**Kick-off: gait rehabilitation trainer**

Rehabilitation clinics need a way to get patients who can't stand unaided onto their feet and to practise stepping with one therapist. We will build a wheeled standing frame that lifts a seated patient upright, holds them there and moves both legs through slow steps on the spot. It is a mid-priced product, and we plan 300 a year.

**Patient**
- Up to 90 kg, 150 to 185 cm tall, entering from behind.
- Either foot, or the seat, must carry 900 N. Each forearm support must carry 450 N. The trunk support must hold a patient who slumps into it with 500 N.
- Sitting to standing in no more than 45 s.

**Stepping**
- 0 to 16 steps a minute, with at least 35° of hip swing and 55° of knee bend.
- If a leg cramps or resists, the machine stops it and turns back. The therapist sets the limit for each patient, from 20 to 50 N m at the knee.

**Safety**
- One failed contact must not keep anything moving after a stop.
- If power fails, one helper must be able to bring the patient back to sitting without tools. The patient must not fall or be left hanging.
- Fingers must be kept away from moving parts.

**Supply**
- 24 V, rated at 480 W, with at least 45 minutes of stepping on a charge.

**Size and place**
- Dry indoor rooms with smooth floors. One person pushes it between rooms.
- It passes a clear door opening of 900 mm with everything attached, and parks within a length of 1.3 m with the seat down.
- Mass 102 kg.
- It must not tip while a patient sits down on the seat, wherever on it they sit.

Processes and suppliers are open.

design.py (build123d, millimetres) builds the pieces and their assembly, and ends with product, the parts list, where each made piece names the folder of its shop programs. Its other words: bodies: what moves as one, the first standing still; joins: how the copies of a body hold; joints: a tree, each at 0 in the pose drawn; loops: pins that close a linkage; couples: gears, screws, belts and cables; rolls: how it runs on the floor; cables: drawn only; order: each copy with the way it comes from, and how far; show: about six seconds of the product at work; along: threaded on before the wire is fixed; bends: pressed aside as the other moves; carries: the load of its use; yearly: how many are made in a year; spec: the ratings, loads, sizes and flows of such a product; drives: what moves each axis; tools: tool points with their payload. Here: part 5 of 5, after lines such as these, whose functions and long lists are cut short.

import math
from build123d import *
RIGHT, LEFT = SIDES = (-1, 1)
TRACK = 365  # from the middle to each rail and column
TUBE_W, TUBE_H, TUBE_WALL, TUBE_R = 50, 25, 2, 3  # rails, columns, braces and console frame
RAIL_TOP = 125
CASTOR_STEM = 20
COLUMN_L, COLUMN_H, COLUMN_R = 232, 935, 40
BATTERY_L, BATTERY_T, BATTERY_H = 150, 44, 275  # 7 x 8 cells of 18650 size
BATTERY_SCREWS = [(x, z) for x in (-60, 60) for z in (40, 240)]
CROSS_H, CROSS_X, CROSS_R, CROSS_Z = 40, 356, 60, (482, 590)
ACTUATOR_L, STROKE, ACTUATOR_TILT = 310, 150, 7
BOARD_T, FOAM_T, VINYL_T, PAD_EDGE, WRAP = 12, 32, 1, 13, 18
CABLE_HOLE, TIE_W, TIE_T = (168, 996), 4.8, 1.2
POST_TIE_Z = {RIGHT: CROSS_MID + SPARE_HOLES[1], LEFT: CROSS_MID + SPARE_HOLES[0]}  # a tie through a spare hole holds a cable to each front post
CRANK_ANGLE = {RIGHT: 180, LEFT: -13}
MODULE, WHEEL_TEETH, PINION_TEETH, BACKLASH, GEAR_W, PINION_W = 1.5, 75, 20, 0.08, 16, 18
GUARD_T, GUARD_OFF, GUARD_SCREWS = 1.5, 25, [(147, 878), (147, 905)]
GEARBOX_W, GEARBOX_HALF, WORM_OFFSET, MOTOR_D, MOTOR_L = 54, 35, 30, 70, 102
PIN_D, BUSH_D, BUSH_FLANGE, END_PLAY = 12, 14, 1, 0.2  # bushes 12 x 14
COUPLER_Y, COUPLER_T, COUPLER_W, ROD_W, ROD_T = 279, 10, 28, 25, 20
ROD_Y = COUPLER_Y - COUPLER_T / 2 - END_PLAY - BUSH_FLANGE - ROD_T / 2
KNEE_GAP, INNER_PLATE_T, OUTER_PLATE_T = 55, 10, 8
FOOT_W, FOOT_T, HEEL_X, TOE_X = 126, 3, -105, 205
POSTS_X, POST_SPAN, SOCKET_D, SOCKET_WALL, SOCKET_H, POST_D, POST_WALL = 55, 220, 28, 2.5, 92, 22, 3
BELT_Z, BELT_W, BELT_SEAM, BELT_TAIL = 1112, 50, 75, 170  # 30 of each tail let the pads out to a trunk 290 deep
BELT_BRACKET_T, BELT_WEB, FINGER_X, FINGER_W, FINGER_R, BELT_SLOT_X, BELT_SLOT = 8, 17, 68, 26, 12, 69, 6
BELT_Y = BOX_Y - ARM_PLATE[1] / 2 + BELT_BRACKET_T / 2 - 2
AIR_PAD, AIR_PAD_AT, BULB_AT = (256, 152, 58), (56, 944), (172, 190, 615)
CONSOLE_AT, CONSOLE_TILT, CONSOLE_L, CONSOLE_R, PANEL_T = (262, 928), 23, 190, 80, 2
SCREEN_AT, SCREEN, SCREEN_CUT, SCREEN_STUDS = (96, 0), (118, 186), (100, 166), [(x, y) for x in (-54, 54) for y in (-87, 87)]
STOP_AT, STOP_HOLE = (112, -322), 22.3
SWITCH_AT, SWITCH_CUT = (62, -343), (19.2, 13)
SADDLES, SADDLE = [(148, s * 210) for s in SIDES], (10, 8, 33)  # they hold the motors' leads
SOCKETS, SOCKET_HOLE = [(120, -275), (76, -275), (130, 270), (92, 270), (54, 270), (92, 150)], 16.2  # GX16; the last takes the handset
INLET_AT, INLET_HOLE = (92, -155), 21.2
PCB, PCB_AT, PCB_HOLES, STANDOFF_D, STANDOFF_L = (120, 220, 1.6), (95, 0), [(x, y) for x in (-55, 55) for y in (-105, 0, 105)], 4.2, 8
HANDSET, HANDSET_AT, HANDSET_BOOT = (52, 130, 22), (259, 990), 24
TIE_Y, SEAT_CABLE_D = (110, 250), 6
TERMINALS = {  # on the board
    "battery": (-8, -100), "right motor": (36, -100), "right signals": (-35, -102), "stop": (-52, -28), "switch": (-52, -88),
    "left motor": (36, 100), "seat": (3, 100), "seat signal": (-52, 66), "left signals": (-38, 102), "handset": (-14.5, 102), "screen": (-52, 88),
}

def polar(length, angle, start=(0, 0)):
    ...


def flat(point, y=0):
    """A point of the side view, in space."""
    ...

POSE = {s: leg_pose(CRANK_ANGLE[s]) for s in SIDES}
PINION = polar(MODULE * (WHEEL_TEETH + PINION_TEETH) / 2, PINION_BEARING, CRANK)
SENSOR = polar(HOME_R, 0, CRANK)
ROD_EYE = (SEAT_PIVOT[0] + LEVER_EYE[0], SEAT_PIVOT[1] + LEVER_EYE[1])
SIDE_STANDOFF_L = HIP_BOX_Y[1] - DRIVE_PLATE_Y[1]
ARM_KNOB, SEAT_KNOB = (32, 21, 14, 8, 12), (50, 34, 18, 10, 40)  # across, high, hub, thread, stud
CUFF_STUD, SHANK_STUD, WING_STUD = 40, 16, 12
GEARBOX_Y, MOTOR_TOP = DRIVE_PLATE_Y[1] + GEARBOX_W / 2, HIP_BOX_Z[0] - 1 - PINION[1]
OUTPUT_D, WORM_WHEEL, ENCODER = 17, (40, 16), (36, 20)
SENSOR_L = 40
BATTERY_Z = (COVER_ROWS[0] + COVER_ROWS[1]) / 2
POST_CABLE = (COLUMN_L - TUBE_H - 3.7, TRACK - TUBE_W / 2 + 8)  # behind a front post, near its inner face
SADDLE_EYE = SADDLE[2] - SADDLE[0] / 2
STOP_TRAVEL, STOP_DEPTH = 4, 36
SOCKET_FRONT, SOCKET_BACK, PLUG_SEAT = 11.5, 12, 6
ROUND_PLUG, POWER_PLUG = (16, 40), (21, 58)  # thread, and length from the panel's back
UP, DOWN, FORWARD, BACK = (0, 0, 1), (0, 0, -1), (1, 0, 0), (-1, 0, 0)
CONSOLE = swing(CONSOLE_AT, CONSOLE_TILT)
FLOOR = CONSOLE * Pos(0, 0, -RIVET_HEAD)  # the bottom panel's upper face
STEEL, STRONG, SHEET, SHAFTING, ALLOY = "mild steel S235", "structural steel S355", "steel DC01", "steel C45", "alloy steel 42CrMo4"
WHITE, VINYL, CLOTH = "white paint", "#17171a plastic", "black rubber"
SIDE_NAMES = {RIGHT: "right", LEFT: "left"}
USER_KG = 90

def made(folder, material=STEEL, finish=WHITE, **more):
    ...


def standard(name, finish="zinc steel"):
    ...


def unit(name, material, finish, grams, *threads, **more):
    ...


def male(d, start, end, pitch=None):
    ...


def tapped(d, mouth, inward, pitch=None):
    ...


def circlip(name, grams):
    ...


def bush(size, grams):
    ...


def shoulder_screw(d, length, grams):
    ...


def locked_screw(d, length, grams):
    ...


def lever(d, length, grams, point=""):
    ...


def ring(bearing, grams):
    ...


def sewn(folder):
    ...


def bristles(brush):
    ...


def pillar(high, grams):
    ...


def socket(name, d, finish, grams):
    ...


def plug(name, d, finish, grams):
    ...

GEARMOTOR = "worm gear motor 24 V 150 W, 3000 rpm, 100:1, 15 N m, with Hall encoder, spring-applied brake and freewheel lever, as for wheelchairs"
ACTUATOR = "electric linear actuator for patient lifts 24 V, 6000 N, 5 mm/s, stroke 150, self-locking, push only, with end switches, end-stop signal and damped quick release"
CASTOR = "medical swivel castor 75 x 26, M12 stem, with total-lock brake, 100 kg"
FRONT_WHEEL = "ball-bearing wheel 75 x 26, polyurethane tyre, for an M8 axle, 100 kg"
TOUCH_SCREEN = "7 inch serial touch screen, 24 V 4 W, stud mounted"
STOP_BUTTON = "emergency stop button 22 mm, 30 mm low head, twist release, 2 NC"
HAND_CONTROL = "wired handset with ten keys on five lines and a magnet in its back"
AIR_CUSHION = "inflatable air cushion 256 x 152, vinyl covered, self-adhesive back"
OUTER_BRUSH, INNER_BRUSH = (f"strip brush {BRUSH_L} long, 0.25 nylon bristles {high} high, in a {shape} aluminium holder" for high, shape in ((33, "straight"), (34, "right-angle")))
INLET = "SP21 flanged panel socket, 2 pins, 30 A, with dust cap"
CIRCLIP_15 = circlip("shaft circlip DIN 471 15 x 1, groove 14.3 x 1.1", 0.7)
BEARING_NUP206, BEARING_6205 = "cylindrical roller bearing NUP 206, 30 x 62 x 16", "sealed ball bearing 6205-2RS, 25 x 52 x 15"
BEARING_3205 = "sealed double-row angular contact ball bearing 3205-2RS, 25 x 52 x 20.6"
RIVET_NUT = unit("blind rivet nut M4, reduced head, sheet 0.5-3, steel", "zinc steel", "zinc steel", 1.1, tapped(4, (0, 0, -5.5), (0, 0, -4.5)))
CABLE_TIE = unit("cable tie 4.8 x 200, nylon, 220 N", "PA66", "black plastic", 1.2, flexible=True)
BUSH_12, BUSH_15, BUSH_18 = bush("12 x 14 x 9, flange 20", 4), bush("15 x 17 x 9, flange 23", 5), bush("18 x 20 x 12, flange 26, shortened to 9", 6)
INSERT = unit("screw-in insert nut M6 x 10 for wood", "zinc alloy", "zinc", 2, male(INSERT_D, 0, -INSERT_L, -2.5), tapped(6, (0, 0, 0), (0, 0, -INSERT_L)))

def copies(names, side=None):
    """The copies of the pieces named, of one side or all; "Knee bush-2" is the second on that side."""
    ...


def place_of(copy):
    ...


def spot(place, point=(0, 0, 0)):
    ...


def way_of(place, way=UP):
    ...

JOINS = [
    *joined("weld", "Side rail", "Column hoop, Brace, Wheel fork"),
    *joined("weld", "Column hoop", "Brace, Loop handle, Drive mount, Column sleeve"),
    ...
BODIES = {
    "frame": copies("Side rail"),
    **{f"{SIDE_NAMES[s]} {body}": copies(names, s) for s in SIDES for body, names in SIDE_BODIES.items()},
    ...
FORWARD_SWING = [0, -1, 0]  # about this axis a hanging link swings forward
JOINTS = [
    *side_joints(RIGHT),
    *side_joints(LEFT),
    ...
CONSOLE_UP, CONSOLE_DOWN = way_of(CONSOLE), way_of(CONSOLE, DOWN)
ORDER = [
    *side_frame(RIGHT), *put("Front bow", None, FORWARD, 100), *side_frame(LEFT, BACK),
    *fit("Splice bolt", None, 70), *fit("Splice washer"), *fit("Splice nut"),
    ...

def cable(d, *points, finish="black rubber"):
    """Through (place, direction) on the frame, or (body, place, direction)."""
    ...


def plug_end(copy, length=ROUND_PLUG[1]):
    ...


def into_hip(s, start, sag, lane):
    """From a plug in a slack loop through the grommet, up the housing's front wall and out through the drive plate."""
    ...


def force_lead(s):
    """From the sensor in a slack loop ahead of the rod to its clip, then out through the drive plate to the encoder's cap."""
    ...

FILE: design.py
def hip_cables(s):
    worm_x, encoder_z, y = PINION[0] + WORM_OFFSET, PINION[1] + GEARBOX_HALF + ENCODER[1] / 2, s * GEARBOX_Y
    sensor_end, outward = spot(place_of(copies("Home sensor", s)[0]), (0, 0, SENSOR_L)), (0, s, 0)
    plug = 1 + (s == LEFT)
    return [
        cable(6, *into_hip(s, plug_end(f"Motor plug-{plug}"), 28, (3.7, 2.2)), ((worm_x + 31, y - s * 6, 970), DOWN), ((worm_x + 28, y - s * 9, PINION[1] + MOTOR_TOP), DOWN)),
        cable(5, *into_hip(s, plug_end(f"Signal plug-{plug}"), 16, (-4.2, 2.4)), ((worm_x + 36, y + s * 4, 968), DOWN), ((worm_x + ENCODER[0] / 2, y, encoder_z), BACK)),
        cable(3, (sensor_end, outward), ((SENSOR[0], y + s * ENCODER[0] / 2, SENSOR[1]), outward), ((worm_x, y + s * 31, (SENSOR[1] + encoder_z) / 2), DOWN), ((worm_x, y + s * ENCODER[0] / 2, encoder_z), (0, -s, 0))),
        force_lead(s),
        cable(7, ((BULB_AT[0] - 24, s * BULB_AT[1], AIR_PAD_AT[1] - AIR_PAD[1] / 2 + 10), DOWN), (f"{SIDE_NAMES[s]} air bulb", spot(place_of(copies("Air bulb", s)[0])), DOWN)),  # air hose
    ]


SADDLED = dict(zip(("right motor", "left motor"), SADDLES))


def to_board(start, way, terminal, d=3):
    """A lead inside the console, from a point and direction above its floor down onto its terminal."""
    x, y = PCB_AT[0] + TERMINALS[terminal][0], PCB_AT[1] + TERMINALS[terminal][1]
    along, high = way_of(CONSOLE, (0, math.copysign(1, y - start[1]), 0)), max(start[2], SADDLE_EYE)
    middle = [(spot(FLOOR, (*SADDLED.get(terminal, ((start[0] + x) / 2, (start[1] + y) / 2)), high)), along)] * (abs(y - start[1]) > 30)
    return cable(d, (spot(FLOOR, start), way_of(CONSOLE, way)), *middle, (spot(FLOOR, (x, y, STANDOFF_L - PANEL_T + PCB[2])), CONSOLE_DOWN))


COIL_AT, COIL_R, COIL_PITCH, COIL_TURNS = (262, 404, 630), 9, 6, 50
COIL = [((*polar(COIL_R, 90 * k, COIL_AT[:2]), COIL_AT[2] - COIL_PITCH * k / 4), (*[round(v, 3) for v in polar(1, 90 * k + 90)], -0.1)) for k in range(4 * COIL_TURNS + 1)]
UNDER_RAIL = CROSS_Z[0] - CROSS_H / 2 - SEAT_CABLE_D / 2 - 0.2
BATTERY_LANE = (182, RIGHT * 379)
TIED = {s: [((POST_CABLE[0], s * POST_CABLE[1], POST_TIE_Z[s] + k * TIE_W), DOWN) for k in (1, -1)] for s in SIDES}

# Supply: the battery gives 24 V and up to 30 A through its own fuse, its XT60 outlet and the black plug to the board's 25 A fuse.
# Motor rail, 24 V 24 A: charged through a resistor, then closed by the main relay. The stop button's first contact feeds that resistor and all relay coils;
# its second enables the gate drivers and the brakes and is read by the controller, so either contact alone stops all drives and drops both brakes.
# Logic rails: 24 V 0.5 A through the rocker switch for the screen, the home sensors and the relay coils; 5 V 1 A from the converter for controller, encoders, force sensors and handset.
# Each leg motor (8 A, held to 12 A by a comparator) has a 15 A fuse, a driver of two 16 A reversing relays and a pulsed transistor, and a motor cable with a 14 A plug.
# The seat actuator (5 A, held to 6 A) has a like driver behind a 10 A fuse; its cable also brings the end-stop signal, without which the legs don't step.
# The seat moves only while both home sensors see their legs straight, as a cuff or heel that stands back lies in its way; the actuator only pushes, so it can't pull the seat down onto anything.
# Each signal cable carries one leg's brake (0.4 A, behind a 1 A fuse), its encoder, and its home sensor and force sensor, which both plug into the encoder's cap.
# The rod's force times its lever (48 to 55 mm) is the torque on the knee, at the toggle too. The controller stops that leg and turns it back at a limit of 15 to 60 N m, set for each patient:
# in the first, slow stride on how far the torque leaves the band that the patient's weight gives at that crank angle, and then on its rise over that stride.
# At a fifth of its charge the battery ends the session, with the legs straight and the seat down.
# Rescue without power, with the patient held by seat, cuffs and foot straps throughout: throw each freewheel lever in turn, guide that leg straight and throw the lever back;
# open the back pad's buckle; from the front press the actuator's lever, and the seat sinks, damped, with the patient on it. Cuffs and foot straps are opened last.
CABLES = [
    *hip_cables(RIGHT),
    *hip_cables(LEFT),
    cable(7, *into_hip(RIGHT, plug_end("Power plug-1", POWER_PLUG[1]), 44, (0, -3.8)), ((CABLE_HOLE[0] - 2, BATTERY_LANE[1], 962), DOWN), ((*BATTERY_LANE, 820), DOWN), *TIED[RIGHT], ((*BATTERY_LANE, 640), DOWN), ((*BATTERY_LANE, 520), DOWN), ((BATTERY_LANE[0] - 6, RIGHT * TRACK, RAIL_TOP + BATTERY_Z + BATTERY_H / 2), DOWN)),
    cable(
        SEAT_CABLE_D, plug_end("Seat plug-1"), ((COLUMN_L + 10, 332, 830), DOWN), ((POST_CABLE[0] - 2, 332, POST_TIE_Z[LEFT] + 50), DOWN), *TIED[LEFT], ((POST_CABLE[0] - 2, 332, POST_TIE_Z[LEFT] - 50), DOWN),
        ((COLUMN_L + 10, 332, UNDER_RAIL + 45), DOWN), ((COLUMN_L + 62, 340, UNDER_RAIL), FORWARD),
        *[((CROSS_X, y, UNDER_RAIL), (0, -1, 0)) for y in (TIE_Y[1] + 25, TIE_Y[1], TIE_Y[0], TIE_Y[0] - 6)], ("actuator", spot(place_of("Actuator case-1"), (-50, 50, 0)), (0, -1, 0)),
    ),
    cable(3, plug_end("Handset plug-1"), ((COIL_AT[0] + 40, TRACK, COIL_AT[2] + 30), (-0.3, 0.8, -0.5)), *COIL, ((COIL_AT[0] - 20, COIL_AT[1] + 22, COIL_AT[2] - COIL_PITCH * COIL_TURNS - 14), BACK), ((COIL_AT[0] - 70, COIL_AT[1], 480), UP), (spot(place_of("Handset case-1"), (0, -HANDSET[1] / 2 - HANDSET_BOOT, HANDSET[2] / 2)), UP), finish="white plastic"),
    *[to_board((*point, SOCKET_BACK), UP, terminal) for point, terminal in zip(SOCKETS, ("right motor", "right signals", "left motor", "left signals", "seat", "handset"))],
    to_board((*INLET_AT, SOCKET_BACK), UP, "battery", 4),
    to_board((SOCKETS[4][0] + 3, SOCKETS[4][1], SOCKET_BACK), UP, "seat signal", 2),
    to_board((*SWITCH_AT, 12.5 - PANEL_T), UP, "switch"),
    to_board((STOP_AT[0], STOP_AT[1] + 10, TUBE_W + PANEL_T - STOP_DEPTH + 10), (0, 1, 0), "stop"),
    cable(3, (spot(CONSOLE, (SCREEN_AT[0] - 30, SCREEN_CUT[1] / 2 - 0.5, 40)), (0, 1, 0)), (spot(CONSOLE, (PCB_AT[0] - 42, 100, 27)), CONSOLE_DOWN), (spot(FLOOR, (PCB_AT[0] + TERMINALS["screen"][0], TERMINALS["screen"][1], STANDOFF_L - PANEL_T + PCB[2])), CONSOLE_DOWN)),
]

CRANK_RATED, CRANK_PEAK, CRANK_SPEED = 54, 80, 48  # 15 N m and 22 N m at the gearmotor, through 75:20
HOMING = CRANK_ANGLE[RIGHT] - CRANK_ANGLE[LEFT]
BELT_PULL = 850  # on each finger of a bracket, when the patient slumps into a pad with 500 N

product = {
    "name": "Gait rehabilitation trainer",
    "yearly": 300,
    "pieces": {
        "Side rail": made("side_rail"),
        "Column hoop": made("column_hoop"),
        "Column sleeve": made("column_sleeve"),
        "Brace": made("brace"),
        "Loop handle": made("loop_handle"),
        "Drive mount": made("drive_mount"),
        "Wheel fork": made("wheel_fork"),
        "Rear leg": made("rear_leg"),
        "Rear leg screw": standard("ISO7380 M6x16"),
        "Front bow": made("front_bow"),
        "Splice bolt": standard("ISO7380 M8x60"),
        "Splice washer": standard("ISO7089 M8"),
        "Splice nut": standard("DIN1587 M8", finish=WHITE),
        "Wheel sleeve": unit(FRONT_WHEEL, "mild steel", "zinc steel", 30),
        "Wheel core": unit(FRONT_WHEEL, "PA6", "light grey plastic", 60),
        "Wheel tyre": unit(FRONT_WHEEL, "polyurethane", "dark grey plastic", 50),
        "Axle bolt": standard("ISO7380 M8x55"),
        "Axle nut": standard("ISO7040 M8"),
        "Castor stem": unit(CASTOR, "mild steel", "zinc steel", 60, male(12, 0, CASTOR_STEM)),
        "Castor fork": unit(CASTOR, "PA6-GF30", "white plastic", 140),
        "Castor pedal": unit(CASTOR, "PA6", "grey plastic", 16),
        "Castor cap": unit(CASTOR, "PA6", "grey plastic", 0.9),
        "Castor rivet": unit(CASTOR, "mild steel", "zinc steel", 0.5),
        "Castor core": unit(CASTOR, "PA6", "light grey plastic", 60),
        "Castor tyre": unit(CASTOR, "polyurethane", "dark grey plastic", 50),
        "Cover nut": RIVET_NUT,
        "Column cover": made("column_cover", SHEET),
        "Cover screw": standard("ISO7380 M4x12"),
        "Battery plate nut": RIVET_NUT,
        "Battery plate": made("battery_plate", SHEET),
        "Battery": unit("lithium-ion battery pack 24 V 20 Ah, 30 A, in a case, with protection board, thermistor, fuse, XT60 outlet and charging socket", "ABS", "black plastic", 3300, *[tapped(4, (COLUMN_L / 2 + x, 0, z), (0, -8, 0)) for x, z in BATTERY_SCREWS]),
        "Battery screw": standard("ISO7380 M4x8"),
        "Battery plate screw": standard("ISO7380 M4x12"),
        "Cross rail": made("cross_rail"),
        "Rail sleeve": made("rail_sleeve"),
        "End plate": made("end_plate"),
        "Upright": made("upright"),
        "End bolt": standard("ISO7380 M8x40"),
        "End washer": standard("ISO7089 M8"),
        "End nut": standard("DIN1587 M8", finish=WHITE),
        "Cable tie": CABLE_TIE,
        "Post tie": CABLE_TIE,
        "Bracket plate": made("bracket_plate"),
        "Upper strut": made("upper_strut"),
        "Lower strut": made("lower_strut"),
        "Seat fork": made("seat_fork", STRONG),
        "Actuator lug": made("actuator_lug", STRONG),
        "Bracket bolt": standard("ISO7380 M6x40"),
        "Bracket washer": standard("ISO7089 M6"),
        "Bracket nut": standard("DIN1587 M6", finish=WHITE),
        "Seat arm": made("seat_arm", STRONG),
        "Seat boss": made("seat_boss"),
        "Seat lever": made("seat_lever", STRONG),
        "Seat bush": bush("20 x 23 x 11.5, flange 30", 12),
        "Seat pin": made("seat_pin", SHAFTING, "zinc steel"),
        "Seat pin circlip": circlip("shaft circlip DIN 471 20 x 1.2, groove 19 x 1.3", 1.3),
        "Actuator case": unit(ACTUATOR, "aluminium", "light grey paint", 1150),
        "Actuator motor": unit(ACTUATOR, "steel", "black paint", 850),
        "Actuator rod": unit(ACTUATOR, "stainless steel 304", "stainless steel", 500),
        "Lowering lever": unit(ACTUATOR, "PA6-GF30", "black plastic", 9),
        "Actuator pin": made("actuator_pin", ALLOY, "zinc steel"),
        "Actuator circlip": circlip("shaft circlip DIN 471 10 x 1, groove 9.6 x 1.1", 0.35),
        "Seat sleeve": made("seat_sleeve"),
        "Seat plate": made("seat_plate"),
        "Seat weld nut": standard("ISO4032 M10", finish=WHITE),  # unplated, as are the other weld nuts
        "Seat knob": unit("star knob 50, DIN 6336, M10x40 stud with dog point 7 x 3", "zinc steel", "black plastic", 70, male(10, 0, -SEAT_KNOB[4])),
        "Seat board": made("seat_board", "plywood", "plywood"),
        "Seat foam": made("seat_foam", "foam", "light grey plastic"),
        "Seat cover": made("seat_cover", "leather", VINYL, flexible=True),  # PVC leathercloth
        "Seat lining": sewn("seat_lining"),
        "Seat insert": INSERT,
        "Seat pad screw": standard("ISO7380 M6x12"),
        "Hip housing": made("hip_housing"),
        "Drive plate": made("drive_plate"),
        "Cover tab": made("cover_tab"),
        "Housing rib": made("housing_rib"),
        "Hip floor": made("hip_floor"),
        "Outer brush": unit(OUTER_BRUSH, "aluminium", "aluminium", 40),
        "Right outer bristles": bristles(OUTER_BRUSH),
        "Left outer bristles": bristles(OUTER_BRUSH),
        "Outer brush screw": standard("ISO7380 M4x6"),
        "Inner brush": unit(INNER_BRUSH, "aluminium", "aluminium", 54),
        "Right inner bristles": bristles(INNER_BRUSH),
        "Left inner bristles": bristles(INNER_BRUSH),
        "Inner brush screw": standard("ISO7380 M4x6"),
        "Lead clip": unit("self-adhesive cable clip for 3 mm, nylon", "PA66", "black plastic", 1.4),
        "Clinch nut": standard("CLINCH M6"),
        "Mount screw": standard("ISO4762 M8x20"),
        "Hip hub": made("hip_hub", SHAFTING, "blackened steel"),
        "Hub screw": standard("ISO4762 M6x16"),
        "Hip outer ring": ring(BEARING_NUP206, 145),
        "Hip inner ring": ring(BEARING_NUP206, 75),
        "Hip spacer": made("hip_spacer", STEEL, "blackened steel"),
        "Hub circlip": circlip("bore circlip DIN 472 62 x 2, groove 65 x 2.15", 11),
        "Hip shield": made("hip_shield", SHEET, "zinc steel"),
        "Bearing housing": made("bearing_housing", SHAFTING, "blackened steel"),
        "Flange screw": standard("ISO4762 M6x14"),
        "Crank outer ring": ring(BEARING_3205, 120),
        "Crank inner ring": ring(BEARING_3205, 60),
        "Bearing outer ring": ring(BEARING_6205, 85),
        "Bearing inner ring": ring(BEARING_6205, 45),
        "Bearing spacer": made("bearing_spacer", STEEL, "blackened steel"),
        "Bore circlip": circlip("bore circlip DIN 472 52 x 2, groove 55 x 2.15", 8.2),
        "Crank wheel": made("crank_wheel", ALLOY, "blackened steel"),  # from bar that is sold quenched and tempered, as is the pinion
        "Crank shaft": made("crank_shaft", SHAFTING, "bright steel"),

        "Crank key": unit("parallel key DIN6885 A 8 x 7 x 14, steel C45", SHAFTING, "bright steel", 5.4),
        "Crank pin": made("crank_pin", ALLOY, "bright steel"),
        "Crank shaft circlip": circlip("shaft circlip DIN 471 25 x 1.2, groove 23.9 x 1.3", 1.9),
        "Crank pin circlip": CIRCLIP_15,
        "Gearmotor": unit(GEARMOTOR, "aluminium", "grey paint", 3100),
        "Brush cap": unit(GEARMOTOR, "PA66", "black plastic", 0.5),
        "Freewheel lever": unit(GEARMOTOR, "PA6-GF30", "grey plastic", 9),
        "Gearmotor shaft": unit(GEARMOTOR, SHAFTING, "bright steel", 280),
        "Motor screw": standard("ISO4762 M6x60"),
        "Pinion": made("pinion", ALLOY, "blackened steel"),
        "Pinion key": unit("parallel key DIN6885 A 5 x 5 x 16, steel C45", SHAFTING, "bright steel", 2.9),
        "Pinion circlip": circlip("shaft circlip DIN 471 14 x 1, groove 13.4 x 1.1", 0.65),
        "Home sensor": unit("inductive proximity sensor M8 x 1, 24 V, NPN, range 2 mm", "brass", "nickel", 14, male(8, 0, SENSOR_L, 1)),
        "Sensor nut": standard("ISO4035 M8x1"),
        "Grommet": unit("rubber sleeve grommet for a 20 mm hole, 20 x 15, 3 mm panel, with a neck for a tie", "rubber", "black rubber", 2.6, flexible=True),
        "Plate grommet": unit("rubber grommet for a 20 mm hole, 20 x 15, 8 mm panel", "rubber", "black rubber", 3, flexible=True),
        "Cable stop": CABLE_TIE,
        "Guard standoff": pillar(GUARD_OFF, 9),
        "Guard wall": made("guard_wall", SHEET, "zinc steel"),
        "Guard rim": made("guard_rim", SHEET, "zinc steel"),
        "Guard screw": standard("ISO7380 M4x8"),
        "Side standoff": pillar(SIDE_STANDOFF_L, 5.4),
        "Side plate": made("side_plate", SHEET),
        "Side screw": standard("ISO7380 M4x8"),
        "Hip cover": made("hip_cover", "aluminium 5052-H32"),
        "Hip cover screw": standard("ISO10642 M5x12"),
        "Air cushion": unit(AIR_CUSHION, "rubber", VINYL, 160),
        "Air bulb": unit("hand bulb with release valve and hose, for an air cushion", "rubber", "black rubber", 35),
        "Thigh": made("thigh"),
        "Hip shaft": made("hip_shaft", STRONG),
        "Hip circlip": circlip("shaft circlip DIN 471 30 x 1.5, groove 28.6 x 1.6", 3.3),
        "Knee boss": made("knee_boss"),
        "Knee bush": BUSH_12,
        "Thigh lug": made("thigh_lug", STRONG),
        "Inner lug": made("inner_lug", STRONG),
        "Lug pin": made("lug_pin", ALLOY, "bright steel"),
        "Lug screw": locked_screw(5, 6, 1.7),
        "Coupler": made("coupler", STRONG, "zinc steel"),
        "Crank bush": BUSH_18,
        "Coupler bush": BUSH_15,
        "Knee rod": made("knee_rod", "aluminium 7075-T6"),
        "Force sensor": unit("knurled press-in force sensor for a 14 H7 hole, 10 kN pull and push, with amplifier, 5 V, 0.5 to 4.5 V out, on a lead for continuous flexing", "stainless steel", "stainless steel", 28),
        "Rod bush": BUSH_15,
        "Knee stud": made("knee_stud", ALLOY, "zinc steel"),
        "Stud circlip": CIRCLIP_15,
        "Stud washer": standard("ISO7089 M8"),
        "Stud screw": locked_screw(8, 16, 8.5),
        "Knee screw": shoulder_screw(PIN_D, KNEE_GAP + INNER_PLATE_T, 80),
        "Knee nut": standard("DIN1587 M10", finish=WHITE),
        "Shank": made("shank", STRONG),
        "Knee shim": made("knee_shim", SHEET),
        "Inner knee plate": made("inner_knee_plate", STRONG),
        "Outer knee plate": made("outer_knee_plate"),
        "Knee plate bolt": standard("ISO7380 M8x80"),
        "Knee plate nut": standard("DIN1587 M8", finish=WHITE),
        "Shank weld nut": standard("ISO4032 M8", finish=WHITE),
        "Shank lever": lever(8, SHANK_STUD, 38, " with dog point 5.5 x 3"),
        "Shank stop screw": standard("ISO7380 M4x8"),
        "Inner shank": made("inner_shank"),
        "Foot bar": made("foot_bar", STRONG),
        "Foot plate": made("foot_plate"),
        "Foot screw": standard("ISO10642 M5x12"),
        "Heel strap": sewn("heel_strap"),  # both straps are faced with hook and loop
        "Foot strap": sewn("foot_strap"),
        "Strap tab": sewn("strap_tab"),
        "Strap ring": unit("welded square ring for 50 mm webbing, 4 mm wire", "mild steel", "blackened steel", 14),
        "Cuff bracket": made("cuff_bracket", STRONG),
        "Guide pin": unit("grooved pin 6 x 40, ISO 8745, for a drilled hole", "steel", "bright steel", 8.8),
        "Clamp plate": made("clamp_plate", STRONG),
        "Cuff lever": lever(6, CUFF_STUD, 42),
        "Cuff plate": made("cuff_plate"),
        "Wing screw": unit("wing knob 48 with an M6 x 12 steel stud", "PA6-GF30", "black plastic", 15, male(6, 0, -WING_STUD)),
        "Cuff foam": made("cuff_foam", "foam", CLOTH),
        "Cuff facing": sewn("cuff_facing"),
        "Cuff backing": made("cuff_backing", "aluminium 5052-H32", "aluminium"),
        "Cuff screw": standard("ISO7380 M4x12"),
        "Cuff strap": sewn("cuff_strap"),
        "Buckle strap": sewn("buckle_strap"),
        "Cuff buckle": unit("side-release buckle with ladder lock, for 38 mm webbing", "acetal (POM)", "black plastic", 18),
        "Forearm base": made("forearm_base", STRONG),
        "Forearm base screw": standard("ISO7380 M6x12"),
        "Forearm socket": made("forearm_socket"),
        "Forearm weld nut": standard("ISO4032 M8", finish=WHITE),
        "Forearm knob": unit("star knob 32, DIN 6336, M8x12 stud with dog point 5.5 x 3", "zinc steel", "black plastic", 20, male(8, 0, -ARM_KNOB[4])),
        "Post stop screw": standard("ISO7380 M4x6"),
        "Forearm post": made("forearm_post"),
        "Forearm plate": made("forearm_plate", STRONG),
        "Belt bracket": made("belt_bracket", STRONG),
        "Grip tube": made("grip_tube"),
        "Hand grip": unit("foam hand grip for 22 mm tube, 29 x 127", "foam", CLOTH, 14),
        "Forearm board": made("forearm_board", "plywood", "plywood"),
        "Forearm foam": made("forearm_foam", "foam", "light grey plastic"),
        "Forearm cover": made("forearm_cover", "leather", VINYL, flexible=True),  # PVC leathercloth
        "Forearm insert": INSERT,
        "Forearm pad screw": standard("ISO7380 M6x16"),
        "Trunk foam": made("trunk_foam", "foam", CLOTH),
        "Trunk facing": sewn("trunk_facing"),
        "Trunk binding": sewn("trunk_binding"),
        "Belt": sewn("belt"),
        "Belt loop": sewn("belt_loop"),
        "Belt buckle": unit("heavy-duty side-release buckle with ladder lock, for 50 mm webbing, 2000 N", "acetal (POM)", "black plastic", 32),
        "Console frame": made("console_frame"),
        "Console bar": made("console_bar"),
        "Top panel": made("top_panel", SHEET),
        "Leg cheek": made("leg_cheek"),
        "Leg front": made("leg_front"),
        "Leg back": made("leg_back", STRONG),
        "Leg spacer": made("leg_spacer"),
        "Right handle": made("right_handle"),
        "Left handle": made("left_handle"),
        "Handle grip": unit("foam sleeve grip for 25 mm tube, 33 x 175", "foam", CLOTH, 20),
        "Console bolt": standard("ISO7380 M8x80"),
        "Console nut": standard("DIN1587 M8"),
        "Panel nut": RIVET_NUT,
        "Bottom panel": made("bottom_panel", SHEET),
        "Panel screw": standard("ISO7380 M4x12"),
        "Board standoff": standard("STANDOFF M3x8"),
        "Controller board": made("controller_board", "FR4", "green plastic"),
        "Board screw": standard("ISO7045 M3x6"),
        "Screen case": unit(TOUCH_SCREEN, "ABS", "white plastic", 330, *[{**male(3, 0, -7), "from": [x, y, 0], "to": [x, y, -7]} for x, y in SCREEN_STUDS]),
        "Screen glass": unit(TOUCH_SCREEN, "glass", "#123a85 plastic", 40),
        "Screen nut": standard("ISO4032 M3"),
        "Stop button body": unit(STOP_BUTTON, "PA6", "light grey plastic", 30, male(22, 0, -13, 1.5)),
        "Stop button head": unit(STOP_BUTTON, "PA6", "red plastic", 9),
        "Stop button nut": unit(STOP_BUTTON, "PA6", "grey plastic", 4, tapped(22, (0, 0, 0), (0, 0, 6), 1.5)),
        "Power switch": unit("snap-in rocker switch, 1-pole, 250 V 6 A", "PA66", "black plastic", 4),
        "Motor socket": socket("GX16 panel socket, 4 pins in two pairs, 125 V, 14 A", ROUND_PLUG[0], "nickel", 12),
        "Signal socket": socket("GX16 panel socket, 9 pins, 125 V, 3 A", ROUND_PLUG[0], "nickel", 12),
        "Seat socket": socket("GX16 panel socket, 6 pins, four in two pairs, 125 V, 10 A", ROUND_PLUG[0], "nickel", 12),
        "Handset socket": socket("GX16 flanged panel socket, 5 pins, 125 V, 5 A", ROUND_PLUG[0], "nickel", 28),
        "Socket nut": unit("panel nut M16 x 1", "brass", "nickel", 1.4, tapped(ROUND_PLUG[0], (0, 0, 0), (0, 0, 2), 1)),
        "Motor plug": plug("GX16 cable plug, 4 contacts in two pairs, 14 A", ROUND_PLUG[0], "nickel", 23),
        "Signal plug": plug("GX16 cable plug, 9 contacts, 3 A", ROUND_PLUG[0], "nickel", 23),
        "Seat plug": plug("GX16 cable plug, 6 contacts, four in two pairs, 10 A", ROUND_PLUG[0], "nickel", 23),
        "Handset plug": plug("GX16 cable plug, 5 contacts, moulded boot", ROUND_PLUG[0], "white plastic", 20),
        "Power inlet": socket(INLET, POWER_PLUG[0], "black plastic", 14),
        "Inlet cap": unit(INLET, "rubber", "black rubber", 2),
        "Socket screw": standard("ISO7045 M3x6"),
        "Lead saddle": unit("stand-off wire saddle, nylon, for an M3 screw", "PA66", "white plastic", 2.5, tapped(3, (0, 0, 0), (0, 0, 7))),
        "Saddle screw": standard("ISO7045 M3x6"),
        "Power plug": plug("SP21 cable plug, 2 contacts, 30 A", POWER_PLUG[0], "black plastic", 28),
        "Handset case": unit(HAND_CONTROL, "ABS", "white plastic", 110),
        "Handset key": unit(HAND_CONTROL, "PET", "#3f8fd0 plastic", 0.3),
    },
    "bodies": BODIES,
    "joins": JOINS,
    "joints": JOINTS,
    "loops": [
        *[{"between": [f"{SIDE_NAMES[s]} coupler", f"{SIDE_NAMES[s]} thigh"], "at": list(flat(POSE[s]["lug"], s * COUPLER_Y)), "axis": FORWARD_SWING} for s in SIDES],
        *[{"between": [f"{SIDE_NAMES[s]} rod", f"{SIDE_NAMES[s]} shank"], "at": list(flat(POSE[s]["stud"], s * ROD_Y)), "axis": FORWARD_SWING} for s in SIDES],
        {"between": ["actuator rod", "seat arm"], "at": list(flat(ROD_EYE)), "axis": FORWARD_SWING},
    ],
    "couples": [{"follows": f"{SIDE_NAMES[s]} motor shaft", "drive": f"{SIDE_NAMES[s]} crank", "ratio": -WHEEL_TEETH / PINION_TEETH, "between": copies("Pinion, Crank wheel", s)} for s in SIDES],
    "drives": [
        *[{"joint": f"{SIDE_NAMES[s]} crank", "by": copies("Gearmotor, Gearmotor shaft", s), "rated": CRANK_RATED, "peak": CRANK_PEAK, "speed": CRANK_SPEED, "brake": True} for s in SIDES],
        {"joint": "seat lift", "by": ["Actuator case-1", "Actuator rod-1"], "rated": 6000, "peak": 6000, "speed": 5, "brake": True},  # it holds by its self-locking screw
    ],
    "tools": [
        *[{"on": foot, "at": spot(place_of(foot), ((HEEL_X + TOE_X) / 2, 0, FOOT_T)), "payload_kg": USER_KG / 2} for foot in copies("Foot plate")],
        {"on": "Seat board-1", "at": spot(place_of("Seat board-1"), (0, 0, BOARD_T + FOAM_T)), "payload_kg": USER_KG},
    ],
    "rolls": {"along": list(FORWARD), "wheels": [[f"{SIDE_NAMES[s]} {end} wheel", *copies(tyre, s)] for s in SIDES for end, tyre in (("front", "Wheel tyre"), ("rear", "Castor tyre"))]},
    "bends": [
        # The bulb swings aside on its hose when the knee comes by
        *[[bulb, other] for s in SIDES for bulb in copies("Air bulb", s) for other in copies("Cuff foam, Cuff facing, Cuff plate, Cuff bracket", s)],
        *[[f"{SIDE_NAMES[s].title()} {row} bristles-1", link] for s in SIDES for row, links in (("outer", "Thigh lug"), ("inner", "Inner lug, Lug pin")) for link in copies(f"Thigh, Knee rod, {links}", s)],
    ],
    "cables": CABLES,
    "order": ORDER,
    "show": [
        {"move": {"left crank": HOMING}, "seconds": 1},
        {"move": {"seat lift": STROKE}, "seconds": 1.5},
        {"move": {"right crank": 180}, "seconds": 1, "steady": True},
        {"move": {"right crank": 180 + 540, "left crank": HOMING + 540}, "seconds": 3, "steady": True},
    ],
    "carries": [{"on": ["Seat board-1"], "newtons": 900}, {"on": ["Foot plate-1"], "newtons": 900}, {"on": ["Cuff plate-1"], "newtons": 350, "way": list(FORWARD)}, {"on": copies("Forearm board"), "newtons": 450}],
    "spec": {
        "size": [None, 2 * TRACK + TUBE_W, None], "grams": 102000, "volts": 24, "watts": 480,
        "loads": [{"on": "Belt bracket-2", "newtons": 2 * BELT_PULL, "way": [0, -1, 0], "at": [POSTS_X + FINGER_X, BELT_Y, BELT_Z]}],
    },
}
